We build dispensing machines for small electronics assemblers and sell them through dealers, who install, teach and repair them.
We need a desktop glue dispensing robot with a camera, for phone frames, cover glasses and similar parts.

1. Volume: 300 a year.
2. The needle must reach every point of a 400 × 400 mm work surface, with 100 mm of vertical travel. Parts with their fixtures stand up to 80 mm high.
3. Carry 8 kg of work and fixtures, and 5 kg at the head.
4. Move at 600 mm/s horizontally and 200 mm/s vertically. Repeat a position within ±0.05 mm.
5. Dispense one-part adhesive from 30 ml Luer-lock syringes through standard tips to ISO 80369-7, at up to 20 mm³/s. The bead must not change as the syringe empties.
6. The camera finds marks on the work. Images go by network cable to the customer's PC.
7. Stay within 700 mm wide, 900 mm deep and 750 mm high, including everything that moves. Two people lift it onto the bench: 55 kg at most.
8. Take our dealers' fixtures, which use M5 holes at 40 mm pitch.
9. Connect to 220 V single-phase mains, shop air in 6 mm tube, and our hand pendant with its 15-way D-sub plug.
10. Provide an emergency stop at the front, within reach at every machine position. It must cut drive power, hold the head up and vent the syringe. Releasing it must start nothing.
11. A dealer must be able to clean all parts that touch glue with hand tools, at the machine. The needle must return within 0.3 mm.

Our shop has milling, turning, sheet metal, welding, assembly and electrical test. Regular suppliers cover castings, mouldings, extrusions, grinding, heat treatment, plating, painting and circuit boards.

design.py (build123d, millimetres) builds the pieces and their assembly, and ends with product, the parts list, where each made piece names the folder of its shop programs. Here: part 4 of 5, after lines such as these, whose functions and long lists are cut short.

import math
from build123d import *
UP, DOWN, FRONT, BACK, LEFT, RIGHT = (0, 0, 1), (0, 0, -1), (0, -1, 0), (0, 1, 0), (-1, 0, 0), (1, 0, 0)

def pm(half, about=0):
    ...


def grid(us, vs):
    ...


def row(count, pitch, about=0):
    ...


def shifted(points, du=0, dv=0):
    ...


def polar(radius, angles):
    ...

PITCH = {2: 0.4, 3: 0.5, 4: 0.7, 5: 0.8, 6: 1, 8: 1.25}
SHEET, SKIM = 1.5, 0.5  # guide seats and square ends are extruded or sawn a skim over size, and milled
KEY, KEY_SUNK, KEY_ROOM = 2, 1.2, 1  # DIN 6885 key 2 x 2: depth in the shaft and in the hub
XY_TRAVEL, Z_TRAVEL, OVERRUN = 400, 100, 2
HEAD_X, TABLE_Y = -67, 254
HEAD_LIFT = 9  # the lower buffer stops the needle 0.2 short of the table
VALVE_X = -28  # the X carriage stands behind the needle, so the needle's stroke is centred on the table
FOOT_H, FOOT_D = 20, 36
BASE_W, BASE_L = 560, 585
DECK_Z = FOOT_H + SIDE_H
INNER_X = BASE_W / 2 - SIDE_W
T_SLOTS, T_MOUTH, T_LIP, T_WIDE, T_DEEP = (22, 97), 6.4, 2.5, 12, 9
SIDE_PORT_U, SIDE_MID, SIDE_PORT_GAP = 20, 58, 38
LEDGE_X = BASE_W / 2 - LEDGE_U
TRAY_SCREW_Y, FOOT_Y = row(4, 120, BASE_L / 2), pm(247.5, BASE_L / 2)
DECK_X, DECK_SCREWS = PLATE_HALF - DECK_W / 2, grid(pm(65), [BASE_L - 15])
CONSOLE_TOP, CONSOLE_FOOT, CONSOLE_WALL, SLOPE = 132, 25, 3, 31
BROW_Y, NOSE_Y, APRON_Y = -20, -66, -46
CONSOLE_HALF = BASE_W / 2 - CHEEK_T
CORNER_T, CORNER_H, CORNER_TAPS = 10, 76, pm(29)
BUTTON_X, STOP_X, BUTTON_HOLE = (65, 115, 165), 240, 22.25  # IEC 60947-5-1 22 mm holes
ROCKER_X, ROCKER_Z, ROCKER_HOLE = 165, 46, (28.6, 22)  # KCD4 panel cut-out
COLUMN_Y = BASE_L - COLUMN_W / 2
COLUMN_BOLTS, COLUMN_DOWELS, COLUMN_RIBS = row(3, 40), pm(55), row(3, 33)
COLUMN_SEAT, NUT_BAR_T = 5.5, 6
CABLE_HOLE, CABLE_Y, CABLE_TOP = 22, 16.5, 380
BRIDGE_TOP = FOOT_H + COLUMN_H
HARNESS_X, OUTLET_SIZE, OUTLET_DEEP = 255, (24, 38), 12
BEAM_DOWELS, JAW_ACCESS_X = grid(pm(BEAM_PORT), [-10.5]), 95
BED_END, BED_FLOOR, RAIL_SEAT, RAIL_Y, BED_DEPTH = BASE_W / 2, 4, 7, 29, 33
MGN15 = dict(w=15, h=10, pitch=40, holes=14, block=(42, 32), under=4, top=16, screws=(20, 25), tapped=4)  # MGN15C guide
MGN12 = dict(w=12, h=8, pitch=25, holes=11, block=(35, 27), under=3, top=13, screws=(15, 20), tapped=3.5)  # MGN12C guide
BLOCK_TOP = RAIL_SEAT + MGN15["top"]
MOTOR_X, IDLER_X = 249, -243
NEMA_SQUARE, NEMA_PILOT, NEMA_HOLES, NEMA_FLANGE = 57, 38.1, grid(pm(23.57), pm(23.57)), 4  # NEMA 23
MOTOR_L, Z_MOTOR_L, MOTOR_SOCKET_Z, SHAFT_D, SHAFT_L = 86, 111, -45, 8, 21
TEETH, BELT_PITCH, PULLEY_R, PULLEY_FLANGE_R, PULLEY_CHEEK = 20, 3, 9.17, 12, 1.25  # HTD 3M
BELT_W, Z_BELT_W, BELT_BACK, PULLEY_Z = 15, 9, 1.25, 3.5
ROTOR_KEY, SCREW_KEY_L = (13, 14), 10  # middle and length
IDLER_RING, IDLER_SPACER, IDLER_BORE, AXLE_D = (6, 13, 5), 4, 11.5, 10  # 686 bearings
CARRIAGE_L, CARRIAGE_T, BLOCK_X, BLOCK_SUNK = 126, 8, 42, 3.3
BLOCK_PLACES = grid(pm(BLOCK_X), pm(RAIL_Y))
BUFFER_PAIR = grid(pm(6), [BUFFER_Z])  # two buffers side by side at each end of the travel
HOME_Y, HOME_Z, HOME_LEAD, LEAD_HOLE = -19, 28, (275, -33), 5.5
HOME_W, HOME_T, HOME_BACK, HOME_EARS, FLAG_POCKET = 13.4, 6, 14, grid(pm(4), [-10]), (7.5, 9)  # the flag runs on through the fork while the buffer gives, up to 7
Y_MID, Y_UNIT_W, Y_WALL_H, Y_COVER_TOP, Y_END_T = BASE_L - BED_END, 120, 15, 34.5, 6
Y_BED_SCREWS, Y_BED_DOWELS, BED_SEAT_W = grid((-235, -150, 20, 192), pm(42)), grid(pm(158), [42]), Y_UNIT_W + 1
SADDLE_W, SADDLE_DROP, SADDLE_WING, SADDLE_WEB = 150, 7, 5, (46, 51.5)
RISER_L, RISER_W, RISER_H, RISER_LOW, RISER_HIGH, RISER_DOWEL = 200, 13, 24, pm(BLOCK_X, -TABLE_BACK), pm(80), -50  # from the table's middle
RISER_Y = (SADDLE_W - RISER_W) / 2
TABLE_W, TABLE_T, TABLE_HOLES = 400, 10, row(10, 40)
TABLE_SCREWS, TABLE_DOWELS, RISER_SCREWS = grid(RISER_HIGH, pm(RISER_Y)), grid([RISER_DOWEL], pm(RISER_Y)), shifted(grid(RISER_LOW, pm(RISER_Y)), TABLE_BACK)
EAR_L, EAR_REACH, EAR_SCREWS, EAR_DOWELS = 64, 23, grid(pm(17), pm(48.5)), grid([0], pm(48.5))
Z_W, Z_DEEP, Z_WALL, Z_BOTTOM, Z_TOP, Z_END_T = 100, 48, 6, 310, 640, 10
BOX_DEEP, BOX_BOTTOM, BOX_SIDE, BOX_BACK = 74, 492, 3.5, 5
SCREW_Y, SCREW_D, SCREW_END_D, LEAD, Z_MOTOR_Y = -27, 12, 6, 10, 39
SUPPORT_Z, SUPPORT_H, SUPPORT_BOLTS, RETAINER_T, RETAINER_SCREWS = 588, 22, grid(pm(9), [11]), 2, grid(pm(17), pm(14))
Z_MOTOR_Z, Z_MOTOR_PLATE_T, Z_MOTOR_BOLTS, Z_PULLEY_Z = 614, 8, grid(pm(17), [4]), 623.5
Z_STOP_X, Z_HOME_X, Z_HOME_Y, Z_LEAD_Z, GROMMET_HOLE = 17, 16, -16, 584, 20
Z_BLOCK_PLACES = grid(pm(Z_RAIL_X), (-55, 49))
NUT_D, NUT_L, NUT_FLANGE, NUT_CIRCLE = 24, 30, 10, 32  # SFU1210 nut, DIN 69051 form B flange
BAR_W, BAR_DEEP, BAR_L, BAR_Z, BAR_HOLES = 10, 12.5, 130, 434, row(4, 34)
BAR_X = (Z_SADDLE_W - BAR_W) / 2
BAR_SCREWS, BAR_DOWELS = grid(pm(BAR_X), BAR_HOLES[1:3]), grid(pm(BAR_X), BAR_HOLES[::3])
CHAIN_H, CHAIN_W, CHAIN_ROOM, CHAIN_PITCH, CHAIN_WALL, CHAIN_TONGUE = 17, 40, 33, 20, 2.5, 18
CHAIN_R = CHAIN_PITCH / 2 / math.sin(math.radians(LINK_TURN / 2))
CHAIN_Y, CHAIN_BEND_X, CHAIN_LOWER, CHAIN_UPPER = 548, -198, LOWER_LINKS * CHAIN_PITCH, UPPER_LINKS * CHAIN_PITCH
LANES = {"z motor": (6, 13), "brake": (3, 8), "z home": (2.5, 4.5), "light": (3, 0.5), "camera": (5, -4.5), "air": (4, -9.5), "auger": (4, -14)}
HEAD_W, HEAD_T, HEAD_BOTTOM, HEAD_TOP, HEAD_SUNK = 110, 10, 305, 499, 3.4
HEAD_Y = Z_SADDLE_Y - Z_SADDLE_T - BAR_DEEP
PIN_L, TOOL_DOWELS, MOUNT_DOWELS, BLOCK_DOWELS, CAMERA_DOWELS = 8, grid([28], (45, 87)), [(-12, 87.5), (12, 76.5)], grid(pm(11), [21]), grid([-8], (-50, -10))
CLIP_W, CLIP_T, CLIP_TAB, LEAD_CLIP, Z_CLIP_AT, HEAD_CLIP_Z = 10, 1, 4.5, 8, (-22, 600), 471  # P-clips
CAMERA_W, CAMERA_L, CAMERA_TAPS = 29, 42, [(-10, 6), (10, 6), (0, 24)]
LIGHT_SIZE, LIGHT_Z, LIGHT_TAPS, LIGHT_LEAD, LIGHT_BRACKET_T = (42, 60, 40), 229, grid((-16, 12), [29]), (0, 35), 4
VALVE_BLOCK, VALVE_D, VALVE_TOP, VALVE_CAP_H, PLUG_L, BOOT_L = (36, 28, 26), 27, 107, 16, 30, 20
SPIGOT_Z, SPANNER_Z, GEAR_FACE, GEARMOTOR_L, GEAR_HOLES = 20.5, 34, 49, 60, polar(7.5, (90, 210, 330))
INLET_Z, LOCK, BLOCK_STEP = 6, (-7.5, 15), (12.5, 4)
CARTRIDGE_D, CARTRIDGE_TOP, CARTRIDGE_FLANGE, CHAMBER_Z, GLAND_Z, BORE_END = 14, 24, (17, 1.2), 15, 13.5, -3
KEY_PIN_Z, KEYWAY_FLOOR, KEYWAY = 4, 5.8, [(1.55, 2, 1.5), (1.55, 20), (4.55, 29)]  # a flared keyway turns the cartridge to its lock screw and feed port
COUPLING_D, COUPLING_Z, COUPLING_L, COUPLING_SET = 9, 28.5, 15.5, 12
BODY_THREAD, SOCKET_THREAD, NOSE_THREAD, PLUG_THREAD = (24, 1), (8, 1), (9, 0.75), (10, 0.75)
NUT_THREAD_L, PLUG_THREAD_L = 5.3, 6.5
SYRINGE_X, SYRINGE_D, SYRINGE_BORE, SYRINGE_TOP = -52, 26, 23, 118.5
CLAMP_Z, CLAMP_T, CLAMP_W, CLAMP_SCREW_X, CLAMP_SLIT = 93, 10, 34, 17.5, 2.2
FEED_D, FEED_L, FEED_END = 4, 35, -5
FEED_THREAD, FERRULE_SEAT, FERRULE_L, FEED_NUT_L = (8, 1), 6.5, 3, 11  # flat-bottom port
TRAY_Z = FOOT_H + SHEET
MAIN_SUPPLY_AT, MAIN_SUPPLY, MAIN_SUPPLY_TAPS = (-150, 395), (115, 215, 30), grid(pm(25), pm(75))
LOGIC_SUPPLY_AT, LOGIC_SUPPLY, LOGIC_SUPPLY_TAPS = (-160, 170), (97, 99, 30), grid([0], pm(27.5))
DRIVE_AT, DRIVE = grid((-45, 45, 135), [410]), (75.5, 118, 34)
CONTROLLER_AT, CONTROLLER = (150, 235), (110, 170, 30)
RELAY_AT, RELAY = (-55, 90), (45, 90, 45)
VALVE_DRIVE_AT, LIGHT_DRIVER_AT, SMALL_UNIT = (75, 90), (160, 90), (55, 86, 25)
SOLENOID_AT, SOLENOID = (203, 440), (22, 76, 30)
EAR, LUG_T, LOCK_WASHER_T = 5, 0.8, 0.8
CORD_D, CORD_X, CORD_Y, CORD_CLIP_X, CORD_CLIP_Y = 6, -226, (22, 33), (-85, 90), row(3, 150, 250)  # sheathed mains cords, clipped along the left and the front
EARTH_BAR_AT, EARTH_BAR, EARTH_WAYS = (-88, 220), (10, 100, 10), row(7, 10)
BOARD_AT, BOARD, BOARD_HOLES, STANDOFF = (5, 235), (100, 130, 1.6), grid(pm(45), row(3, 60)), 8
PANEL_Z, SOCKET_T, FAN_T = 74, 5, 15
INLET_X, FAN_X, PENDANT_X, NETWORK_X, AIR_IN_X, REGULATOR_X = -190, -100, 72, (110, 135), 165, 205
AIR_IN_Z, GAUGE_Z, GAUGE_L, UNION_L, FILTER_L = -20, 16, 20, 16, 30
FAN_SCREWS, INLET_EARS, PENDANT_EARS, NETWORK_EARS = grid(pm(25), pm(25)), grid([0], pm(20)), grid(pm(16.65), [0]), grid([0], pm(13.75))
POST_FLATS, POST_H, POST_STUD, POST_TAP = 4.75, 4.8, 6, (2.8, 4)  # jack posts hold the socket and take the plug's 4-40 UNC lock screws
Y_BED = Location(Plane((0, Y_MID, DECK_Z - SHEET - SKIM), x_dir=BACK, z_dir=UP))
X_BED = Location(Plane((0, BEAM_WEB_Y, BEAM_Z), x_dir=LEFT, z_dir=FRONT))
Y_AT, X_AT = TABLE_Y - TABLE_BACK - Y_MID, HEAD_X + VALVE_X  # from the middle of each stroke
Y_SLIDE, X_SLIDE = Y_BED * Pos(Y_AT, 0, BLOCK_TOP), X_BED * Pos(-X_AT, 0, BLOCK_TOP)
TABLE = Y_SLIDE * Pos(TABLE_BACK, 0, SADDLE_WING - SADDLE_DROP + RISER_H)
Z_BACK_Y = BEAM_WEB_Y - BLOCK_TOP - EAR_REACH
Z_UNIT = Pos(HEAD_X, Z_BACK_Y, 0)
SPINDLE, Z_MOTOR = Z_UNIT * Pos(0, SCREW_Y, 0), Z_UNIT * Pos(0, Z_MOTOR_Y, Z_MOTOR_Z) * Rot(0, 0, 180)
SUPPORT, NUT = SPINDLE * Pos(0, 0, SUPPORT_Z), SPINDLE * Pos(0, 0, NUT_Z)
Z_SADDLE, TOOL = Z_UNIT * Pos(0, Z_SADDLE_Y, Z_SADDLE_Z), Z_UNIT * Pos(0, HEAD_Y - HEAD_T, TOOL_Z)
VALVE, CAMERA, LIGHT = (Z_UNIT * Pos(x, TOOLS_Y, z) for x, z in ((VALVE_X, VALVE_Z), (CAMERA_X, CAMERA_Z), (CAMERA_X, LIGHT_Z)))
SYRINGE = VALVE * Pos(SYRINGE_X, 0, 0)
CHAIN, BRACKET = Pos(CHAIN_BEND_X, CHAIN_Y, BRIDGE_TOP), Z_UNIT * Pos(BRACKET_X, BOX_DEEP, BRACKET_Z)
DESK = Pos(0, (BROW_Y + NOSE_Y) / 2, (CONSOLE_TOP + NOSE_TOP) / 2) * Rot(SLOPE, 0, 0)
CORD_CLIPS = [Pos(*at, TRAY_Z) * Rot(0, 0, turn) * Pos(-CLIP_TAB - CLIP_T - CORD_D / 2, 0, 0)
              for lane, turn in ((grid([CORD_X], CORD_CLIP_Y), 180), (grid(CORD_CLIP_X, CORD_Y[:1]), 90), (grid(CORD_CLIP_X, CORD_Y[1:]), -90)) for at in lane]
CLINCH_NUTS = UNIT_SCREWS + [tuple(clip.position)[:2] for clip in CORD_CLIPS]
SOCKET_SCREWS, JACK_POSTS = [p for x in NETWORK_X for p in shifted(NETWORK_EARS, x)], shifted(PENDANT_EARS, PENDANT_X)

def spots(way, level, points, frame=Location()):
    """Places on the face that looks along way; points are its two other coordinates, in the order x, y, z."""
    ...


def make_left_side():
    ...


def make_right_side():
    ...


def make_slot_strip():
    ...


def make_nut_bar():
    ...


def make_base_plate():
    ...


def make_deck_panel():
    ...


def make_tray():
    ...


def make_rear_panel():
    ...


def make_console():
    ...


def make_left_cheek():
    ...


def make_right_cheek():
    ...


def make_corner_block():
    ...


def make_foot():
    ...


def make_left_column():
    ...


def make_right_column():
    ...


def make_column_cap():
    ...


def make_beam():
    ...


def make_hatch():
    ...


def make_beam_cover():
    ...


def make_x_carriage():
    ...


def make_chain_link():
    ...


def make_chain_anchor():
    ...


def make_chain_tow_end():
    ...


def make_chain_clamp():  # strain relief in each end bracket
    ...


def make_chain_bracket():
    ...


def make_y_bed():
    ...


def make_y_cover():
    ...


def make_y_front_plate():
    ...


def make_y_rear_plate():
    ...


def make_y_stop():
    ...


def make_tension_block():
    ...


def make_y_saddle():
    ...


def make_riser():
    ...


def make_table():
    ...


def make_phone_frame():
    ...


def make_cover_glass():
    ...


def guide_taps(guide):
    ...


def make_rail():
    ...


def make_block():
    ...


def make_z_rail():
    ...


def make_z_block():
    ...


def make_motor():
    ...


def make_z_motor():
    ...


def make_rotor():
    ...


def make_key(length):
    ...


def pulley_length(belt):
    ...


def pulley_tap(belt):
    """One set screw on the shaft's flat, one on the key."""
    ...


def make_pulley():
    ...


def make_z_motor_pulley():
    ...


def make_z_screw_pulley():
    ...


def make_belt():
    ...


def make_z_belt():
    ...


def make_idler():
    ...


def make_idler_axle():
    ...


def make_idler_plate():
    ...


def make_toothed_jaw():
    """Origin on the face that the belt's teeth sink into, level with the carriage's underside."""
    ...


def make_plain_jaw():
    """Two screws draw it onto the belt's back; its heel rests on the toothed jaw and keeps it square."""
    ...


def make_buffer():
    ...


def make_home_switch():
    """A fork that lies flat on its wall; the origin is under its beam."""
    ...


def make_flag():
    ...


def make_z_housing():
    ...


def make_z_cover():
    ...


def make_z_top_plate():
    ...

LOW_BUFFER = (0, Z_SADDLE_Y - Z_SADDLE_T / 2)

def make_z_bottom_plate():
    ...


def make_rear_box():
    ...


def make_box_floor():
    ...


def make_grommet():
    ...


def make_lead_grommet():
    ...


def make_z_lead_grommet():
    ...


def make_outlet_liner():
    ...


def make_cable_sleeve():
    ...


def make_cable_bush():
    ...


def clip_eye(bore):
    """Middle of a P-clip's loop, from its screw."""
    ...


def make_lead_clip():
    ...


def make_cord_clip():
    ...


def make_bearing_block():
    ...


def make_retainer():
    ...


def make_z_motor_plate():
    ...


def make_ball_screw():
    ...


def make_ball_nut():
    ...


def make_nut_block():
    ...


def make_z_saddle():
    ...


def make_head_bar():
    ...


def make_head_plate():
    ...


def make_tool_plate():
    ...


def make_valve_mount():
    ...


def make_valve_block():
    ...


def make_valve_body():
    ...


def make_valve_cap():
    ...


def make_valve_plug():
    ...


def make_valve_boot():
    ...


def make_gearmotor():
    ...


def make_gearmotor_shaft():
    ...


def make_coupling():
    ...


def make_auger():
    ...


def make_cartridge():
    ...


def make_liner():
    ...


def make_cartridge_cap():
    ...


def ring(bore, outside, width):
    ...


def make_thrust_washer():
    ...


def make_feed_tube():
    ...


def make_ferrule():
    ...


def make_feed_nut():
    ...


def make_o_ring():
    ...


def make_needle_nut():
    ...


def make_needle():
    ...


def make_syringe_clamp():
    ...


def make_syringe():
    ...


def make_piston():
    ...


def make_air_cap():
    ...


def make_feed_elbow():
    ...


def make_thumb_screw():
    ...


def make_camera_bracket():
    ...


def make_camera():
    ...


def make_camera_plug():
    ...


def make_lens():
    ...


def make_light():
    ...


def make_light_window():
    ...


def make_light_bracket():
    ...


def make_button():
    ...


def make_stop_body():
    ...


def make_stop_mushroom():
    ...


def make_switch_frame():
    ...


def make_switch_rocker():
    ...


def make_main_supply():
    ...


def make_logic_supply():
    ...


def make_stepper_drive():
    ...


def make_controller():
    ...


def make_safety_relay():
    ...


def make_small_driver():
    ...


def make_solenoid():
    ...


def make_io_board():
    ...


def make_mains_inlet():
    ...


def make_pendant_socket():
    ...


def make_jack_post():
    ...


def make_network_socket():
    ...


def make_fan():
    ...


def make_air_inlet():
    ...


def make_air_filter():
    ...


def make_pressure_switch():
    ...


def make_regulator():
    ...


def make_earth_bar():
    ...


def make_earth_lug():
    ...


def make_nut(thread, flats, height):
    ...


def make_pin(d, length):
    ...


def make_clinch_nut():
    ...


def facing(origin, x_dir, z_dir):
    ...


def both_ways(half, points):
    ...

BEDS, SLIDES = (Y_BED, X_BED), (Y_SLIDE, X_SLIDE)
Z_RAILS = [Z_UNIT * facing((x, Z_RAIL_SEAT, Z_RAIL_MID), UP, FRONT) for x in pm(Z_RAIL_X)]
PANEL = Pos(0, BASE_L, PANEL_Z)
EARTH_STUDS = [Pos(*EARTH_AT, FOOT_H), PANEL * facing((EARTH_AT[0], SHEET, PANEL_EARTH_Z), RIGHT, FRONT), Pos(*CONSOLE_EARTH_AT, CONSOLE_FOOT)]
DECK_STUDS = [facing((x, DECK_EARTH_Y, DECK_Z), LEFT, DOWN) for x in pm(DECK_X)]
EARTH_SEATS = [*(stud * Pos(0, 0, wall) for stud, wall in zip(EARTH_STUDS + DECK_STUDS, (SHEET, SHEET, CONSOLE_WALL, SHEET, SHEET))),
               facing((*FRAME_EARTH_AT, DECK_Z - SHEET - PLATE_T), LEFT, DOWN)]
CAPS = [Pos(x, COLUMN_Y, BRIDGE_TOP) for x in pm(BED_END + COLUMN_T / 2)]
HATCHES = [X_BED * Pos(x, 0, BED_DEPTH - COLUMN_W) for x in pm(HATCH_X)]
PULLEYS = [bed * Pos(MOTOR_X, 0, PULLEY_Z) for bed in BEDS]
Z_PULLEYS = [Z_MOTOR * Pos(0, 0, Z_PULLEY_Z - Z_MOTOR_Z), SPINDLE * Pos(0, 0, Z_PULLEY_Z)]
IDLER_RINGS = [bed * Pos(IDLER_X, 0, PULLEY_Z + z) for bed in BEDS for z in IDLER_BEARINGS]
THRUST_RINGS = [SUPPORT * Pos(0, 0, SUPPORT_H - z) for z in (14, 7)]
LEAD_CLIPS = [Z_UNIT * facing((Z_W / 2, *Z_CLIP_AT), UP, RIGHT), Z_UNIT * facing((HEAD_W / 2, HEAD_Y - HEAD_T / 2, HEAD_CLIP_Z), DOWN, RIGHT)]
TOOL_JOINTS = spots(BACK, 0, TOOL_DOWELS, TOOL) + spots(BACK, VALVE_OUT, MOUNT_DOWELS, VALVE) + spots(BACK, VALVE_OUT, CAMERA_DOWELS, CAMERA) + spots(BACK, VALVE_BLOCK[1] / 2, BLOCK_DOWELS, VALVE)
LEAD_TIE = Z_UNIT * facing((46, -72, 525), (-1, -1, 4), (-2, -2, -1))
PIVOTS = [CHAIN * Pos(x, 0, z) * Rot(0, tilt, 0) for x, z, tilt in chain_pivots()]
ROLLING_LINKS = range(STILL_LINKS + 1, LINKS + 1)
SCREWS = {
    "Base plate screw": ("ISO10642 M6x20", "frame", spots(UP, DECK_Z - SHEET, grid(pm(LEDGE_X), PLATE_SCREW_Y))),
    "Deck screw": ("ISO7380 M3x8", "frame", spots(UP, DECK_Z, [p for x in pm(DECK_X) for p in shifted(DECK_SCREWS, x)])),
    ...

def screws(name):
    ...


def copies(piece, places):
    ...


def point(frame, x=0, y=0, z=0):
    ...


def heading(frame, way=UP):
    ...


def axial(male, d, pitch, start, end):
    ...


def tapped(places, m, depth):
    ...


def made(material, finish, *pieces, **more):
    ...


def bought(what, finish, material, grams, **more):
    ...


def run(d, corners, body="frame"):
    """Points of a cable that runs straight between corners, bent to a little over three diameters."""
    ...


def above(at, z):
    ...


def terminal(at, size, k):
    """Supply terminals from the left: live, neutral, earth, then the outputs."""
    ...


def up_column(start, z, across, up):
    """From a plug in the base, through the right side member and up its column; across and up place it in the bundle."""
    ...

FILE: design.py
def harness(name, finish, start, z, seat_in_bundle, tail):
    """Base, right column, beam and chain; tail is the run beyond the chain."""
    d, lane = LANES[name]
    climb, y, low = up_column(start, z, *seat_in_bundle), CHAIN_Y + lane, BRIDGE_TOP + CHAIN_H / 2
    fixed = run(d, [*climb, (HARNESS_X, *climb[-1][1:]), (HARNESS_X, y, low), (CHAIN_BEND_X + CHAIN_LOWER, y, low)])
    loop = [[f"chain {k}", point(PIVOTS[k - 1], -CHAIN_PITCH / 2, lane), heading(PIVOTS[k - 1], LEFT)] for k in ROLLING_LINKS]
    return {"d": d, "finish": finish, "through": fixed + loop + tail((CHAIN_BEND_X + CHAIN_UPPER, y, low + 2 * CHAIN_R))}


def into_box(d, out, across, up, *inside):
    """Round the motor box and in through its grommet; inside: corners from the Z unit's back."""
    y, z = Z_BACK_Y + Z_MOTOR_Y + across, Z_MOTOR_Z + MOTOR_SOCKET_Z + up
    return lambda end: run(d, [end, (HEAD_X + out, *end[1:]), (HEAD_X + out, y, z), (HEAD_X + inside[0], y, z), *(point(Z_UNIT, *p) for p in inside[1:])], "carriage")


def pigtail(finish, start):
    """A lead of the valve's connector: it is plugged to the gearmotor with the cap off, and coils up under the cap."""
    coil = [(7.5, 0.5), *grid([7.5], row(5, 1, 3.8)), (4, 7.5)]
    return {"d": 2, "finish": finish, "through": [["head", point(VALVE, *polar(radius, [start + 90 * k])[0], GEAR_FACE + GEARMOTOR_L + z)] for k, (radius, z) in enumerate(coil)]}


def held(body, frame, across, way, eye=(0, 0), half=CLIP_W / 2 + 1):
    """A lead's way through a clip or tie, beside its middle."""
    return [[body, point(frame * Pos(eye[0] + across, 0, eye[1]), *(reach * c for c in way)), heading(frame, way)] for reach in pm(half)]


def free(body, *points):
    """Points of a hanging lead, from the Z unit's back."""
    return [[body, point(Z_UNIT, *p)] for p in points]


def to_head(*stretches, end, way=DOWN):
    return lambda start: [["carriage", start, RIGHT], ["carriage", (HEAD_X + 20, *start[1:]), RIGHT], *(p for stretch in stretches for p in stretch), ["head", end, way]]


if __name__ == "__main__":
    assembly = Compound(children=[
        Pos(-BASE_W / 2, 0, FOOT_H) * make_left_side(),  # Left side-1
        Pos(BASE_W / 2, 0, FOOT_H) * make_right_side(),  # Right side-1

        *copies(make_slot_strip(), [Pos(x, 0, FOOT_H + z) * Rot(0, turn, 0) for x, turn in zip(pm(BASE_W / 2), (0, 180)) for z in T_SLOTS]),  # Slot strip
        *copies(make_nut_bar(), [Pos(x, COLUMN_Y, FOOT_H + z) for x, z in grid(pm(BASE_W / 2 - T_LIP - NUT_BAR_T / 2), T_SLOTS)]),  # Nut bar
        Pos(0, 0, DECK_Z - SHEET) * make_base_plate(),  # Base plate-1
        *copies(make_deck_panel(), [Pos(x, 0, DECK_Z - SHEET) for x in pm(DECK_X)]),  # Deck panel
        Location() * make_console(),  # Console-1
        Pos(-CONSOLE_HALF, 0, 0) * make_left_cheek(),  # Left cheek-1
        Pos(CONSOLE_HALF, 0, 0) * make_right_cheek(),  # Right cheek-1
        *copies(make_corner_block(), [Pos(x, -CORNER_T / 2, FOOT_H + SIDE_MID) * Rot(0, turn, 0) for x, turn in zip(pm(BASE_W / 2 - SIDE_PORT_U), (180, 0))]),  # Corner block
        *copies(make_button(), [DESK * Pos(x, 0, 0) for x in BUTTON_X]),  # Button
        DESK * Pos(STOP_X, 0, 0) * make_stop_body(),  # Stop button-1
        DESK * Pos(STOP_X, 0, 0) * make_stop_mushroom(),  # Stop mushroom-1
        *copies(make_nut(22, 25, 3), [DESK * Pos(x, 0, -CONSOLE_WALL - 3) for x in (*BUTTON_X, STOP_X)]),  # Panel nut
        Pos(ROCKER_X, APRON_Y, ROCKER_Z) * make_switch_frame(),  # Power switch-1
        Pos(ROCKER_X, APRON_Y, ROCKER_Z) * make_switch_rocker(),  # Power rocker-1
        Pos(0, 0, FOOT_H) * make_tray(),  # Tray-1
        *copies(make_foot(), [Pos(x, y, 0) for x, y in grid(pm(LEDGE_X), FOOT_Y)]),  # Foot
        *copies(make_clinch_nut(), spots(DOWN, FOOT_H, CLINCH_NUTS)),  # Clinch nut
        *copies(ring(3, 4.2, STANDOFF), spots(UP, FOOT_H, shifted(BOARD_HOLES, *BOARD_AT))),  # Standoff
        *copies(make_pin(4, 12), EARTH_STUDS),  # Earth stud
        *copies(make_pin(4, 8), DECK_STUDS),  # Deck stud
        *copies(make_earth_lug(), [place * Rot(0, 0, -90) for place in EARTH_SEATS]),  # Earth lug
        *copies(ring(4.3, 8, LOCK_WASHER_T), [place * Pos(0, 0, LUG_T) for place in EARTH_SEATS]),  # Earth washer
        *copies(make_nut(4, 7, 3.2), [place * Pos(0, 0, LUG_T + LOCK_WASHER_T) for place in EARTH_SEATS[:-1]]),  # Earth nut
        Pos(*EARTH_BAR_AT, TRAY_Z) * make_earth_bar(),  # Earth bar-1
        *copies(make_cord_clip(), CORD_CLIPS),  # Cord clip
        Pos(*MAIN_SUPPLY_AT, TRAY_Z) * make_main_supply(),  # Main supply-1
        Pos(*LOGIC_SUPPLY_AT, TRAY_Z) * make_logic_supply(),  # Logic supply-1
        *copies(make_stepper_drive(), [Pos(*at, TRAY_Z) for at in DRIVE_AT]),  # Stepper drive
        Pos(*CONTROLLER_AT, TRAY_Z) * make_controller(),  # Controller-1
        Pos(*RELAY_AT, TRAY_Z) * make_safety_relay(),  # Safety relay-1
        Pos(*VALVE_DRIVE_AT, TRAY_Z) * make_small_driver(),  # Auger drive-1
        Pos(*LIGHT_DRIVER_AT, TRAY_Z) * make_small_driver(),  # Light driver-1
        Pos(*SOLENOID_AT, TRAY_Z) * make_solenoid(),  # Solenoid valve-1
        Pos(*BOARD_AT, FOOT_H + STANDOFF) * make_io_board(),  # IO board-1
        PANEL * make_rear_panel(),  # Rear panel-1
        PANEL * Pos(INLET_X, 0, 0) * make_mains_inlet(),  # Mains inlet-1
        PANEL * Pos(FAN_X, 0, 0) * make_fan(),  # Fan-1
        *copies(make_nut(3, 5.5, 2.4), spots(FRONT, -SOCKET_T, shifted(INLET_EARS, INLET_X), PANEL)),  # Inlet nut
        *copies(make_nut(4, 7, 3.2), spots(FRONT, -FAN_T, shifted(FAN_SCREWS, FAN_X), PANEL)),  # Fan nut
        PANEL * Pos(PENDANT_X, 0, 0) * make_pendant_socket(),  # Pendant socket-1
        *copies(make_jack_post(), spots(BACK, SHEET, JACK_POSTS, PANEL)),  # Jack post
        *copies(make_network_socket(), [PANEL * Pos(x, 0, 0) for x in NETWORK_X]),  # Network socket
        PANEL * facing((AIR_IN_X, 0, AIR_IN_Z), RIGHT, BACK) * make_air_inlet(),  # Air inlet-1
        PANEL * facing((AIR_IN_X, SHEET, AIR_IN_Z), RIGHT, BACK) * make_nut(14, 17, 4),  # Air inlet nut-1
        PANEL * facing((REGULATOR_X, 0, 0), RIGHT, BACK) * make_regulator(),  # Regulator-1
        PANEL * facing((REGULATOR_X, SHEET, 0), RIGHT, BACK) * make_nut(22, 25, 3),  # Panel nut-5
        PANEL * facing((AIR_IN_X, -UNION_L, AIR_IN_Z), RIGHT, BACK) * make_air_filter(),  # Air filter-1
        PANEL * facing((AIR_IN_X, SHEET, GAUGE_Z), LEFT, BACK) * make_pressure_switch(),  # Pressure switch-1
        PANEL * facing((AIR_IN_X, 0, GAUGE_Z), RIGHT, FRONT) * make_nut(22, 25, 3),  # Panel nut-6
        Pos(-BED_END, COLUMN_Y, FOOT_H) * make_left_column(),  # Left column-1
        Pos(BED_END, COLUMN_Y, FOOT_H) * make_right_column(),  # Right column-1
        *copies(make_pin(5, 12), both_ways(BED_END - 4.5, shifted(grid(COLUMN_DOWELS, [SIDE_MID]), COLUMN_Y, FOOT_H))),  # Column dowel
        facing((INNER_X, COLUMN_Y + CABLE_Y, FOOT_H + SIDE_MID), UP, LEFT) * make_cable_sleeve(),  # Cable sleeve-1
        facing((BED_END, COLUMN_Y + CABLE_Y, FOOT_H + CABLE_TOP), UP, LEFT) * make_cable_bush(),  # Cable bush-1
        Pos(HARNESS_X, CHAIN_Y, BRIDGE_TOP) * make_outlet_liner(),  # Outlet liner-1
        *copies(make_lead_grommet(), [bed * Pos(*HOME_LEAD, RAIL_SEAT) for bed in BEDS]),  # Lead grommet
        *copies(make_column_cap(), CAPS),  # Column cap
        X_BED * make_beam(),  # Beam-1
        *copies(make_pin(5, 12), spots(LEFT, 7 - BED_END, BEAM_DOWELS, X_BED) + spots(RIGHT, BED_END - 7, BEAM_DOWELS, X_BED)),  # Beam dowel
        X_BED * Pos(0, 0, BED_DEPTH) * make_beam_cover(),  # Beam cover-1
        *copies(make_hatch(), HATCHES),  # Hatch
        Y_BED * make_y_bed(),  # Y bed-1
        *copies(make_pin(5, 12), spots(DOWN, BED_FLOOR, Y_BED_DOWELS, Y_BED)),  # Bed dowel
        Y_BED * make_y_cover(),  # Y cover-1
        Y_BED * Pos(-Y_MID - Y_END_T, 0, 0) * make_y_front_plate(),  # Y front plate-1
        Y_BED * Pos(BED_END, 0, 0) * make_y_rear_plate(),  # Y rear plate-1
        Y_BED * Pos(-BED_END, 0, 0) * make_y_stop(),  # Y stop-1
        Y_BED * Pos(-BED_END, 0, 0) * make_tension_block(),  # Tension block-1
        *copies(make_rail(), [bed * Pos(0, y, RAIL_SEAT) for bed in BEDS for y in pm(RAIL_Y)]),  # Rail
        *copies(make_block(), [slide * Pos(x, y, -MGN15["top"]) for slide in SLIDES for x, y in BLOCK_PLACES]),  # Block
        *copies(make_motor(), [bed * Pos(MOTOR_X, 0, 0) for bed in BEDS]),  # Motor
        *copies(make_rotor(), [bed * Pos(MOTOR_X, 0, 0) for bed in BEDS]),  # Rotor
        *copies(make_key(ROTOR_KEY[1]), [shaft * Pos(0, SHAFT_D / 2 - KEY_SUNK, ROTOR_KEY[0]) for shaft in (*(bed * Pos(MOTOR_X, 0, 0) for bed in BEDS), Z_MOTOR)]),  # Motor key
        *copies(make_pulley(), PULLEYS),  # Pulley
        *copies(make_belt(), [bed * Pos((MOTOR_X + IDLER_X) / 2, 0, PULLEY_Z) for bed in BEDS]),  # Belt
        *copies(make_idler_plate(), [bed * Pos(IDLER_X, 0, 0) for bed in BEDS]),  # Idler plate
        *copies(make_idler_axle(), [bed * Pos(IDLER_X, 0, 0) for bed in BEDS]),  # Idler axle
        *copies(make_idler(), [bed * Pos(IDLER_X, 0, PULLEY_Z) for bed in BEDS]),  # Idler
        *copies(ring(IDLER_RING[0], 8.2, IDLER_RING[2]), IDLER_RINGS),  # Idler bearing inner
        *copies(ring(8.3, *IDLER_RING[1:]), IDLER_RINGS),  # Idler bearing outer
        *copies(ring(IDLER_RING[0] + 0.1, 8, IDLER_SPACER), [place * Pos(0, 0, IDLER_RING[2]) for place in IDLER_RINGS[::2]]),  # Idler spacer
        *copies(make_toothed_jaw(), [slide * Pos(0, PULLEY_R, 0) for slide in SLIDES]),  # Toothed jaw
        *copies(make_plain_jaw(), [slide * Pos(0, PULLEY_R, 0) for slide in SLIDES]),  # Plain jaw
        *copies(make_flag(), [slide * facing((CARRIAGE_L / 2, HOME_Y, HOME_Z - BLOCK_TOP), FRONT, RIGHT) for slide in SLIDES]),  # Flag
        NUT * facing((Z_HOME_X, Z_HOME_Y, NUT_L), LEFT, UP) * make_flag(),  # Flag-3
        *copies(make_home_switch(), [bed * facing((BED_END, HOME_Y, HOME_Z), FRONT, LEFT) for bed in BEDS] + [SUPPORT * facing((Z_HOME_X, Z_HOME_Y, 0), RIGHT, DOWN)]),  # Home switch
        *copies(make_buffer(), [bed * facing((end * BED_END, *at), UP, (-end, 0, 0)) for bed, end in ((Y_BED, -1), (Y_BED, 1), (X_BED, 1), (X_BED, -1)) for at in BUFFER_PAIR]),  # Buffer
        *copies(make_buffer(), spots(UP, Z_BOTTOM, [LOW_BUFFER], Z_UNIT) + spots(DOWN, 0, [(-Z_STOP_X, 0)], SUPPORT)),  # Buffer
        Y_SLIDE * make_y_saddle(),  # Y saddle-1
        *copies(make_riser(), [TABLE * Pos(0, y, -RISER_H) for y in pm(RISER_Y)]),  # Riser
        *copies(make_pin(4, 12), spots(UP, -RISER_H - SADDLE_WING, TABLE_DOWELS, TABLE) + spots(UP, -6, TABLE_DOWELS, TABLE)),  # Riser dowel
        TABLE * make_table(),  # Table-1
        TABLE * Pos(0, 52, TABLE_T) * make_phone_frame(),  # Phone frame-1
        TABLE * Pos(-43, -22, TABLE_T) * make_cover_glass(),  # Cover glass-1
        X_SLIDE * make_x_carriage(),  # X carriage-1
        *copies(make_pin(4, 12), spots(UP, EAR_REACH - 7, shifted(EAR_DOWELS, VALVE_X), X_SLIDE)),  # Carriage dowel
        PIVOTS[0] * make_chain_anchor(),  # Chain anchor-1
        *copies(make_chain_link(), PIVOTS[:-1]),  # Chain link
        PIVOTS[-1] * make_chain_tow_end(),  # Chain tow end-1
        *copies(make_chain_clamp(), [PIVOTS[0], PIVOTS[-1] * Rot(0, 180, 0)]),  # Chain clamp
        BRACKET * make_chain_bracket(),  # Chain bracket-1
        Z_UNIT * Pos(0, 0, Z_BOTTOM) * make_z_housing(),  # Z housing-1
        Z_UNIT * Pos(0, 0, Z_BOTTOM - Z_END_T) * make_z_cover(),  # Z cover-1
        Z_UNIT * Pos(0, 0, Z_TOP) * make_z_top_plate(),  # Z top plate-1
        Z_UNIT * Pos(0, 0, Z_BOTTOM) * make_z_bottom_plate(),  # Z bottom plate-1
        Z_UNIT * Pos(0, 0, BOX_BOTTOM) * make_rear_box(),  # Rear box-1
        Z_UNIT * Pos(0, 0, BOX_BOTTOM) * make_box_floor(),  # Box floor-1
        Z_UNIT * facing((Z_W / 2, Z_MOTOR_Y, Z_MOTOR_Z + MOTOR_SOCKET_Z), UP, RIGHT) * make_grommet(),  # Grommet-1
        Z_UNIT * facing((Z_HOME_X, 0, Z_LEAD_Z), UP, BACK) * make_z_lead_grommet(),  # Z lead grommet-1
        *copies(make_z_rail(), Z_RAILS),  # Z rail
        *copies(make_z_block(), [Z_SADDLE * facing((x, MGN12["top"], z), UP, FRONT) for x, z in Z_BLOCK_PLACES]),  # Z block
        SUPPORT * make_bearing_block(),  # Bearing block-1
        SUPPORT * Pos(0, 0, SUPPORT_H) * make_retainer(),  # Retainer-1
        *copies(ring(8, 12.5, 7), THRUST_RINGS),  # Top bearing inner
        *copies(ring(12.6, 22, 7), THRUST_RINGS),  # Top bearing outer
        SUPPORT * Pos(0, 0, SUPPORT_H) * ring(8.1, 12, 2),  # Spacer ring-1
        SUPPORT * Pos(0, 0, SUPPORT_H + 2) * make_nut(8, 14, 6.5),  # Locknut-1
        SPINDLE * Pos(0, 0, Z_BOTTOM - 5) * ring(8, 10.6, 5),  # Foot bearing inner-1
        SPINDLE * Pos(0, 0, Z_BOTTOM - 5) * ring(10.7, 16, 5),  # Foot bearing outer-1
        SPINDLE * Pos(0, 0, Z_BOTTOM) * make_ball_screw(),  # Ball screw-1
        NUT * make_ball_nut(),  # Ball nut-1
        NUT * make_nut_block(),  # Nut block-1
        Z_UNIT * Pos(0, 0, Z_MOTOR_Z) * make_z_motor_plate(),  # Z motor plate-1
        Z_MOTOR * make_z_motor(),  # Z motor-1
        Z_MOTOR * make_rotor(),  # Z rotor-1
        *copies(make_nut(4, 7, 5), spots(UP, Z_MOTOR_PLATE_T, NEMA_HOLES, Z_MOTOR)),  # Z motor nut
        Z_PULLEYS[0] * make_z_motor_pulley(),  # Z motor pulley-1
        Z_PULLEYS[1] * make_z_screw_pulley(),  # Z screw pulley-1
        Z_PULLEYS[1] * Pos(0, SCREW_END_D / 2 - KEY_SUNK, pulley_length(Z_BELT_W) / 2) * make_key(SCREW_KEY_L),  # Spindle key-1
        Z_UNIT * Pos(0, (Z_MOTOR_Y + SCREW_Y) / 2, Z_PULLEY_Z) * Rot(0, 0, 90) * make_z_belt(),  # Z belt-1
        Z_SADDLE * make_z_saddle(),  # Z saddle-1
        *copies(make_head_bar(), [Z_UNIT * Pos(x, HEAD_Y + BAR_DEEP / 2, BAR_Z) for x in pm(BAR_X)]),  # Head bar
        *copies(make_pin(4, 22), spots(FRONT, HEAD_Y + BAR_DEEP + 5, shifted(BAR_DOWELS, 0, BAR_Z), Z_UNIT)),  # Head dowel
        Z_UNIT * Pos(0, HEAD_Y, HEAD_BOTTOM) * make_head_plate(),  # Head plate-1
        TOOL * make_tool_plate(),  # Tool plate-1
        *copies(make_pin(3, PIN_L), [joint * Pos(0, 0, -PIN_L / 2) for joint in TOOL_JOINTS]),  # Tool dowel
        *copies(make_lead_clip(), LEAD_CLIPS),  # Lead clip
        LEAD_TIE * Pos(0, 0, -1.5) * ring(LEAD_CLIP, LEAD_CLIP + 2 * CLIP_T, 3),  # Lead tie-1
        VALVE * make_valve_mount(),  # Valve mount-1
        VALVE * make_valve_block(),  # Valve block-1
        VALVE * facing((0, VALVE_BLOCK[1] / 2, KEY_PIN_Z), UP, FRONT) * make_pin(3, PIN_L),  # Key pin-1
        VALVE * make_valve_body(),  # Valve body-1
        VALVE * Pos(0, 0, VALVE_TOP) * make_valve_cap(),  # Valve cap-1
        VALVE * Pos(0, 0, VALVE_TOP + VALVE_CAP_H) * make_valve_plug(),  # Valve connector-1
        VALVE * Pos(0, 0, VALVE_TOP + VALVE_CAP_H + PLUG_L) * make_valve_boot(),  # Valve boot-1
        VALVE * Pos(0, 0, GEAR_FACE) * make_gearmotor(),  # Gearmotor-1
        VALVE * Pos(0, 0, GEAR_FACE) * make_gearmotor_shaft(),  # Gearmotor shaft-1
        VALVE * Pos(0, 0, COUPLING_Z) * make_coupling(),  # Coupling-1
        VALVE * make_auger(),  # Auger-1
        VALVE * make_cartridge(),  # Cartridge-1
        VALVE * make_liner(),  # Liner-1
        VALVE * Pos(0, 0, CARTRIDGE_TOP) * make_cartridge_cap(),  # Cartridge cap-1
        VALVE * Pos(0, 0, CHAMBER_Z) * make_thrust_washer(),  # Thrust washer-1
        VALVE * Pos(0, 0, (GLAND_Z + CHAMBER_Z) / 2) * make_o_ring(),  # Neck seal-1
        VALVE * make_needle(),  # Needle-1
        VALVE * make_needle_nut(),  # Needle nut-1
        VALVE * Pos(0, 0, CLAMP_Z) * make_syringe_clamp(),  # Syringe clamp-1
        SYRINGE * facing((0, SYRINGE_D / 2, CLAMP_Z + CLAMP_T / 2), UP, BACK) * make_thumb_screw(),  # Thumb screw-1
        SYRINGE * make_syringe(),  # Syringe-1
        SYRINGE * make_piston(),  # Piston-1
        SYRINGE * Pos(0, 0, SYRINGE_TOP) * make_air_cap(),  # Air cap-1
        SYRINGE * make_feed_elbow(),  # Feed elbow-1
        VALVE * facing((FEED_END, 0, INLET_Z), UP, LEFT) * make_feed_tube(),  # Feed tube-1
        VALVE * facing((FEED_END, 0, INLET_Z), UP, LEFT) * make_ferrule(),  # Ferrule-1
        VALVE * facing((FEED_END - FERRULE_L, 0, INLET_Z), UP, LEFT) * make_feed_nut(),  # Feed nut-1
        CAMERA * make_camera_bracket(),  # Camera bracket-1
        CAMERA * make_camera(),  # Camera-1
        CAMERA * Pos(0, 0, CAMERA_L) * make_camera_plug(),  # Camera plug-1
        CAMERA * Pos(0, 0, -6) * make_lens(),  # Lens-1
        LIGHT * make_light(),  # Light-1
        LIGHT * Pos(0, 0, LIGHT_SIZE[2]) * make_light_window(),  # Light window-1
        LIGHT * Pos(LIGHT_SIZE[0] / 2, 0, 0) * make_light_bracket(),  # Light bracket-1
        *screws("Base plate screw"),  # Base plate screw
        *screws("Deck screw"),  # Deck screw
        *screws("Corner screw"),  # Corner screw
        *screws("Cheek screw"),  # Cheek screw
        *screws("Rear panel screw"),  # Rear panel screw
        *screws("Socket screw"),  # Socket screw
        *screws("Inlet screw"),  # Inlet screw
        *screws("Fan screw"),  # Fan screw
        *screws("Earth screw"),  # Earth screw
        *screws("Tray screw"),  # Tray screw
        *screws("Main supply screw"),  # Main supply screw
        *screws("Logic supply screw"),  # Logic supply screw
        *screws("Unit screw"),  # Unit screw
        *screws("Cord clip screw"),  # Cord clip screw
        *screws("Board screw"),  # Board screw
        *screws("Column bolt"),  # Column bolt
        *screws("Beam screw"),  # Beam screw
        *screws("Column cap screw"),  # Column cap screw
        *screws("Beam cover screw"),  # Beam cover screw
        *screws("Hatch screw"),  # Hatch screw
        *screws("Y rail screw"),  # Y rail screw
        *screws("Y motor screw"),  # Y motor screw
        *screws("Y idler screw"),  # Y idler screw
        *screws("Y axle screw"),  # Y axle screw
        *screws("Y pulley screw"),  # Y pulley screw
        *screws("Y key screw"),  # Y key screw
        *screws("Y block screw"),  # Y block screw
        *screws("Y jaw screw"),  # Y jaw screw
        *screws("Y belt screw"),  # Y belt screw
        *screws("Y flag screw"),  # Y flag screw
        *screws("X rail screw"),  # X rail screw
        *screws("X motor screw"),  # X motor screw
        *screws("X idler screw"),  # X idler screw
        *screws("X axle screw"),  # X axle screw
        *screws("X pulley screw"),  # X pulley screw
        *screws("X key screw"),  # X key screw
        *screws("X block screw"),  # X block screw
        *screws("X jaw screw"),  # X jaw screw
        *screws("X belt screw"),  # X belt screw
        *screws("X flag screw"),  # X flag screw
        *screws("Y bed screw"),  # Y bed screw
        *screws("Y stop screw"),  # Y stop screw
        *screws("Y tension screw"),  # Y tension screw
        *screws("X tension screw"),  # X tension screw
        *screws("Y end screw"),  # Y end screw
        *screws("Y cover screw"),  # Y cover screw
        *screws("Y switch screw"),  # Y switch screw
        *screws("X switch screw"),  # X switch screw
        *screws("Riser screw"),  # Riser screw
        *screws("Table screw"),  # Table screw
        *screws("Z housing screw"),  # Z housing screw
        *screws("Z rail screw"),  # Z rail screw
        *screws("Bearing block screw"),  # Bearing block screw
        *screws("Retainer screw"),  # Retainer screw
        *screws("Z switch screw"),  # Z switch screw
        *screws("Z motor plate screw"),  # Z motor plate screw
        *screws("Z motor screw"),  # Z motor screw
        *screws("Z top screw"),  # Z top screw
        *screws("Z bottom screw"),  # Z bottom screw
        *screws("Box floor screw"),  # Box floor screw
        *screws("Z cover screw"),  # Z cover screw
        *screws("Bracket screw"),  # Bracket screw
        *screws("Lower chain screw"),  # Lower chain screw
        *screws("Upper chain screw"),  # Upper chain screw
        *screws("Z rotor set screw"),  # Z rotor set screw
        *screws("Z spindle set screw"),  # Z spindle set screw
        *screws("Z rotor key screw"),  # Z rotor key screw
        *screws("Z spindle key screw"),  # Z spindle key screw
        *screws("Ball nut screw"),  # Ball nut screw
        *screws("Z flag screw"),  # Z flag screw
        *screws("Z block screw"),  # Z block screw
        *screws("Nut block screw"),  # Nut block screw
        *screws("Head plate screw"),  # Head plate screw
        *screws("Z clip screw"),  # Z clip screw
        *screws("Head clip screw"),  # Head clip screw
        *screws("Tool plate screw"),  # Tool plate screw
        *screws("Mount screw"),  # Mount screw
        *screws("Block fixing screw"),  # Block fixing screw
        *screws("Lock screw"),  # Lock screw
        *screws("Gearhead screw"),  # Gearhead screw
        *screws("Cap set screw"),  # Cap set screw
        *screws("Coupling set screw"),  # Coupling set screw
        *screws("Clamp screw"),  # Clamp screw
        *screws("Camera screw"),  # Camera screw
        *screws("Camera bracket screw"),  # Camera bracket screw
        *screws("Light screw"),  # Light screw
        *screws("Light bracket screw"),  # Light bracket screw
    ])

    MGN15_SET, MGN12_SET = "linear guide MGN15, 540 rail with two preloaded MGN15C blocks", "linear guide MGN12, 270 rail with two preloaded MGN12C blocks"
    XY_MOTOR = "closed-loop stepper motor NEMA 23, 2 N m, 48 V 4 A, 4000-count encoder"
    BRAKE_MOTOR = "closed-loop stepper motor NEMA 23, 1.2 N m, 48 V 3 A, 4000-count encoder, spring-applied brake 24 V 5 W"
    BALL_SCREW, TOP_BEARING = "ball screw SFU1210 with machined ends and flange nut", "angular-contact ball bearing 708, 8 x 22 x 7"
    GEARMOTOR = "servo gearmotor 22 mm, 24 V 12 W, planetary 25:1, 8192-count encoder"
    CABLE_CHAIN = "cable chain 13 x 33, radius 45, 33 links with end brackets and their strain-relief clamps"
    CONNECTOR = "circular connector M8, 8 poles, socket with pigtail and keyed plug"
    STOP, POWER, COAXIAL = "emergency stop switch 22 mm, two NC contacts 24 V 2 A", "two-pole rocker switch KCD4, 250 V 16 A", "coaxial LED light 24 V 3 W"
    STEEL, SILVER, BLACK, WHITE = "steel", "#e2e4e6 anodised", "#1d1e20 paint", "#d2d5d9 paint"
    LEAD_BLACK, LEAD_GREY, EARTH, RAIL_48, RAIL_24, AIR = "black rubber", "grey rubber", "#7fb52a plastic", "red plastic", "#d9a021 plastic", "white plastic"
    REACH = XY_TRAVEL / 2 + OVERRUN
    RANGES = {"y": pm(REACH, -Y_AT), "x": pm(REACH, -X_AT), "z": (-HEAD_LIFT - OVERRUN, Z_TRAVEL - HEAD_LIFT + OVERRUN)}
    X_DRIVE, Y_DRIVE, Z_DRIVE = ((at, DRIVE) for at in DRIVE_AT)
    MAIN, LOGIC, CONTROL, SAFETY = (MAIN_SUPPLY_AT, MAIN_SUPPLY), (LOGIC_SUPPLY_AT, LOGIC_SUPPLY), (CONTROLLER_AT, CONTROLLER), (RELAY_AT, RELAY)
    DOSING, LIGHTING, AIR_VALVE = (VALVE_DRIVE_AT, SMALL_UNIT), (LIGHT_DRIVER_AT, SMALL_UNIT), (SOLENOID_AT, SOLENOID)
    INLET_BACK, ROCKER_BACK = BASE_L - 40, APRON_Y + 24
    HOME_TAIL = (HOME_LEAD[0], HOME_Y - HOME_W / 2, HOME_Z - HOME_BACK + 3)
    LUG, PANEL_LUG, CONSOLE_LUG, *DECK_LUGS, FRAME_LUG = (point(place, 0, -12, 4) for place in EARTH_SEATS)
    BAR_WAYS = [(EARTH_BAR_AT[0], EARTH_BAR_AT[1] + v, TRAY_Z + EARTH_BAR[2]) for v in EARTH_WAYS]
    CORD_Z, EYE = TRAY_Z + clip_eye(CORD_D)[1], clip_eye(LEAD_CLIP)
    LOGIC_IN, MAIN_IN = (above(terminal(*unit, 0.5), TRAY_Z + 22) for unit in (LOGIC, MAIN))
    BUNDLE = [(0, 0), *polar(6.2, (0, 42, 80, 122, 225, 268, 175, 312))]

    product = {
        "name": "Desktop vision dispensing robot with screw valve",
        "yearly": 300,

        "pieces": {
            **made("aluminium 6063-T6", SILVER, "Left side", "Right side", "Console", "Left column", "Right column", "Beam", "Beam cover", "Y bed", "Y cover",
                   "Z housing", "Z cover", "Rear box", "Y saddle"),
            **made("aluminium 6061-T6", SILVER, "Base plate", "Left cheek", "Right cheek", "Corner block", "Y front plate", "Y rear plate", "Y stop", "Tension block",
                   "Toothed jaw", "Plain jaw", "Riser", "Table", "X carriage", "Z top plate", "Z bottom plate", "Bearing block", "Nut block", "Z motor plate", "Z saddle",
                   "Head bar", "Head plate", "Syringe clamp"),
            **made("aluminium 5052-H32", SILVER, "Column cap", "Hatch", "Box floor"),
            **made("aluminium 6061-T6", "#1d1e20 anodised", "Tool plate", "Valve mount", "Camera bracket", "Light bracket"),
            **made("aluminium 6061-T6", "#1d1e20 anodised", "Valve body", threads=axial(True, *BODY_THREAD, VALVE_BLOCK[2] - 2, SPIGOT_Z)),
            **made("aluminium 6061-T6", "#1d1e20 anodised", "Valve block", threads=axial(False, *BODY_THREAD, VALVE_BLOCK[2], SPIGOT_Z - 1.5)),
            **made("aluminium 6061-T6", "#2a72c8 anodised", "Valve cap"),
            **made("aluminium 6061-T6", "#27398c anodised", "Needle nut", threads=axial(False, *NOSE_THREAD, -1.2, -6.5)),
            **made("steel DC01", WHITE, "Deck panel", "Tray", "Rear panel"),
            **made("steel DC01", "zinc steel", "Flag", "Chain bracket", "Retainer"),
            **made("mild steel S235", "zinc steel", "Nut bar", "Idler plate"),
            **made("stainless steel 303", "stainless steel", "Coupling"),
            **made("alloy steel 42CrMo4", "blackened steel", "Idler axle"),  # quenched and tempered bar: 130 MPa at a stalled motor, yield over 650
            **made("stainless steel 420", "stainless steel", "Auger", "Liner"),
            **made("stainless steel 303", "stainless steel", "Cartridge", threads=axial(True, *NOSE_THREAD, -1.5, -6) + axial(False, *PLUG_THREAD, CARTRIDGE_TOP, CARTRIDGE_TOP - PLUG_THREAD_L)),
            **made("phosphor bronze", "bronze", "Cartridge cap", threads=axial(True, *PLUG_THREAD, -1.5, -5.5)),
            **made("FR4", "green plastic", "IO board"),
            **{name: {"bought": standard, "finish": "blackened steel" if name in ("Column bolt", "Tool plate screw", "Camera bracket screw") else "stainless steel"}
               for name, (standard, _, _) in SCREWS.items()},
            **{name: {"bought": standard} for name, standard in {
                "Column dowel": "ISO2338 5x12", "Beam dowel": "ISO2338 5x12", "Bed dowel": "ISO2338 5x12", "Riser dowel": "ISO2338 4x12", "Carriage dowel": "ISO2338 4x12",
                "Head dowel": "ISO2338 4x22", "Tool dowel": "ISO2338 3x8", "Key pin": "ISO2338 3x8", "Clinch nut": "CLINCH M4",
                "Standoff": "STANDOFF M3x8", "Earth stud": "STUD M4x12", "Earth nut": "ISO4032 M4", "Fan nut": "ISO4032 M4", "Inlet nut": "ISO4032 M3", "Z motor nut": "ISO10511 M4",
                "Idler bearing inner": "BEARING 686", "Idler bearing outer": "BEARING 686", "Foot bearing inner": "BEARING 688", "Foot bearing outer": "BEARING 688"}.items()},
            "Neck seal": {"bought": "ORING 4x1.2", "material": "rubber FKM"},
            "Deck stud": {"bought": "STUD M4x8", "finish": WHITE},
            "Top bearing inner": bought(TOP_BEARING, STEEL, STEEL, 4),
            "Top bearing outer": bought(TOP_BEARING, STEEL, STEEL, 8),
            "Locknut": bought("bearing locknut RN8, M8 x 1, with its locking set screw", STEEL, STEEL, 6, threads=axial(False, 8, 1, 0, 6.5)),
            "Spacer ring": bought("support washer 8 x 12 x 2", STEEL, STEEL, 1),
            "Idler spacer": bought("spacer sleeve 6 x 8 x 4", STEEL, STEEL, 0.7),
            "Motor key": bought("parallel key DIN 6885 A 2 x 2 x 14", STEEL, STEEL, 0.4),
            "Spindle key": bought("parallel key DIN 6885 A 2 x 2 x 10", STEEL, STEEL, 0.3),
            "Thrust washer": bought("PTFE washer 4 x 9 x 1", "white plastic", "PTFE", 0.1),
            "Slot strip": bought("slot cover strip 6 mm, 440 long", "#8b919c plastic", "PVC", 6, flexible=True),
            "Foot": bought("rubber machine foot 36 x 20 with M8 steel stud", "black rubber", "rubber NR", 35, threads=axial(True, 8, 1.25, FOOT_H, FOOT_H + 12)),
            "Buffer": bought("polyurethane buffer 10 x 15, 95 Shore A, with M4 steel stud", "black rubber", "TPU", 3, threads=axial(True, 4, 0.7, 0, -6)),
            "Grommet": bought("rubber grommet 20 x 16", "black rubber", "rubber EPDM", 1),
            "Lead grommet": bought("rubber grommet 5.5 x 2.8 for a 7 wall", "black rubber", "rubber EPDM", 0.3),
            "Z lead grommet": bought("rubber grommet 5.5 x 2.8 for a 6 wall", "black rubber", "rubber EPDM", 0.3),
            "Cable sleeve": bought("push-in cable bush 22 x 20, 36 long", "black plastic", "TPE", 3),
            "Cable bush": bought("push-in cable bush 22 x 20, 6 long", "black plastic", "TPE", 1),
            "Outlet liner": bought("push-in edge grommet 24 x 38", "black plastic", "TPE", 1),
            "Lead clip": bought("nylon P-clip 8 mm", "black plastic", "PA6", 0.6),
            "Cord clip": bought("nylon P-clip 6 mm", "black plastic", "PA6", 0.5),
            "Lead tie": bought("cable tie 3 mm", "black plastic", "PA6", 0.1, flexible=True),
            "Rail": bought(MGN15_SET, STEEL, STEEL, 570),
            "Block": bought(MGN15_SET, STEEL, STEEL, 59, threads=tapped(spots(UP, MGN15["top"], guide_taps(MGN15)), 3, MGN15["tapped"])),
            "Z rail": bought(MGN12_SET, STEEL, STEEL, 175),
            "Z block": bought(MGN12_SET, STEEL, STEEL, 34, threads=tapped(spots(UP, MGN12["top"], guide_taps(MGN12)), 3, MGN12["tapped"])),
            "Motor": bought(XY_MOTOR, BLACK, STEEL, 900),
            "Rotor": bought(XY_MOTOR, STEEL, STEEL, 260),
            "Z motor": bought(BRAKE_MOTOR, BLACK, STEEL, 1000),
            "Z rotor": bought(BRAKE_MOTOR, STEEL, STEEL, 220),
            "Pulley": bought("timing pulley HTD 3M, 20 teeth, for a 15 belt, bore 8 with keyway", "aluminium", "aluminium 6061-T6", 12, threads=tapped(pulley_tap(BELT_W), 3, 5)),
            "Z motor pulley": bought("timing pulley HTD 3M, 20 teeth, for a 9 belt, bore 8 with keyway", "aluminium", "aluminium 6061-T6", 8, threads=tapped(pulley_tap(Z_BELT_W), 3, 5)),
            "Z screw pulley": bought("timing pulley HTD 3M, 20 teeth, for a 9 belt, bore 6 with keyway", "aluminium", "aluminium 6061-T6", 9, threads=tapped(pulley_tap(Z_BELT_W), 3, 6)),
            "Idler": bought("toothed idler pulley HTD 3M, 20 teeth, for a 15 belt, bored for two 686 bearings", "aluminium", "aluminium 6061-T6", 8),
            "Belt": bought("toothed belt HTD 1044-3M-15", "black rubber", "rubber CR", 38),
            "Z belt": bought("toothed belt HTD 192-3M-9", "black rubber", "rubber CR", 4),
            "Ball screw": bought(BALL_SCREW, STEEL, STEEL, 250, threads=axial(True, 8, 1, SUPPORT_Z + SUPPORT_H - Z_BOTTOM, Z_PULLEY_Z - Z_BOTTOM)),
            "Ball nut": bought(BALL_SCREW, STEEL, STEEL, 140),
            **{name: bought(CABLE_CHAIN, "#26272a plastic", "PA6-GF30", 5) for name in ("Chain anchor", "Chain link", "Chain tow end")},
            "Chain clamp": bought(CABLE_CHAIN, "black rubber", "TPE", 1),
            "Home switch": bought("slotted optical sensor, U type, 24 V, NPN", "black plastic", "PC", 3),
            "Button": bought("metal push button 22 mm, 24 V 2 A", "stainless steel", "stainless steel 304", 28, threads=axial(True, 22, 1, 0, -16)),
            "Stop button": bought(STOP, "#f0c419 plastic", "PA6", 30, threads=axial(True, 22, 1, 0, -16)),
            "Stop mushroom": bought(STOP, "#d02635 plastic", "PA6", 12),
            "Panel nut": bought("panel nut M22 x 1", "chrome", "brass C360", 4, threads=axial(False, 22, 1, 0, 3)),
            "Power switch": bought(POWER, "black plastic", "PA6 V0", 12),
            "Power rocker": bought(POWER, "#d8262c plastic", "PC V0", 3),
            "Mains inlet": bought("mains inlet IEC C14 with 4 A fuse and filter, 250 V 6 A", "black plastic", "PA6 V0", 70),
            "Pendant socket": bought("D-sub 15 panel socket", STEEL, STEEL, 12, threads=tapped(spots(BACK, 0, PENDANT_EARS), 3, 5)),
            "Jack post": bought("D-sub jack post, 4-40 UNC on an M3 x 6 stud", "chrome", "brass C360", 0.9, threads=axial(True, 3, PITCH[3], 0, -POST_STUD)),
            "Network socket": bought("RJ45 panel coupler with brass M3 inserts", "black plastic", "PBT-GF30", 12, threads=tapped(spots(BACK, 0, NETWORK_EARS), 3, 5)),
            "Fan": bought("fan 60 x 15, 24 V 2 W", "black plastic", "PBT-GF30", 40),
            "Earth lug": bought("ring terminal M4", "tin", "copper", 1),
            "Earth washer": bought("toothed lock washer DIN 6798 A 4.3", "zinc steel", STEEL, 0.1),
            "Earth bar": bought("earth terminal bar, 7 ways", "brass", "brass C360", 70),
            "Main supply": bought("enclosed power supply 220 V to 48 V 350 W", "aluminium", "aluminium 5052-H32", 760, threads=tapped(spots(DOWN, 0, MAIN_SUPPLY_TAPS), 4, 6)),
            "Logic supply": bought("enclosed power supply 220 V to 24 V 75 W", "aluminium", "aluminium 5052-H32", 250, threads=tapped(spots(DOWN, 0, LOGIC_SUPPLY_TAPS), 3, 6)),
            "Stepper drive": bought("closed-loop stepper driver 24 to 50 V 6 A", BLACK, "aluminium 6063-T6", 280),
            "Controller": bought("four-axis dispensing motion controller 24 V 10 W", "#3a4350 paint", STEEL, 520),
            "Safety relay": bought("two-channel safety relay with monitored manual reset, coil 24 V, five safety contacts 60 V 8 A and a signal contact", "#e0b820 plastic", "PA6 V0", 190),
            "Auger drive": bought("DC servo driver 24 V 2 A", BLACK, "aluminium 6063-T6", 120),
            "Light driver": bought("LED driver 24 V 1 A", "#3a4350 paint", "aluminium 6063-T6", 110),
            "Solenoid valve": bought("3/2 solenoid valve 24 V 3 W with push-in fittings", "aluminium", "aluminium 6061-T6", 110),
            "Air inlet": bought("bulkhead push-in reducer 6 to 4 mm", "chrome", "brass C360", 25, threads=axial(True, 14, 1, 0, 12)),
            "Air inlet nut": bought("bulkhead nut M14 x 1", "chrome", "brass C360", 3, threads=axial(False, 14, 1, 0, 4)),
            "Regulator": bought("panel air regulator 0.1 to 5 bar, with graduated locking knob", "black plastic", "zinc", 120, threads=axial(True, 22, 1, 0, 10)),
            "Air filter": bought("in-line air filter 5 um, 4 mm plug-in stem", "white plastic", "PBT-GF30", 6),
            "Pressure switch": bought("digital pressure sensor with display, 0 to 10 bar, 24 V, NPN", "#3a4350 plastic", "PBT-GF30", 35, threads=axial(True, 22, 1, 0, -GAUGE_L)),
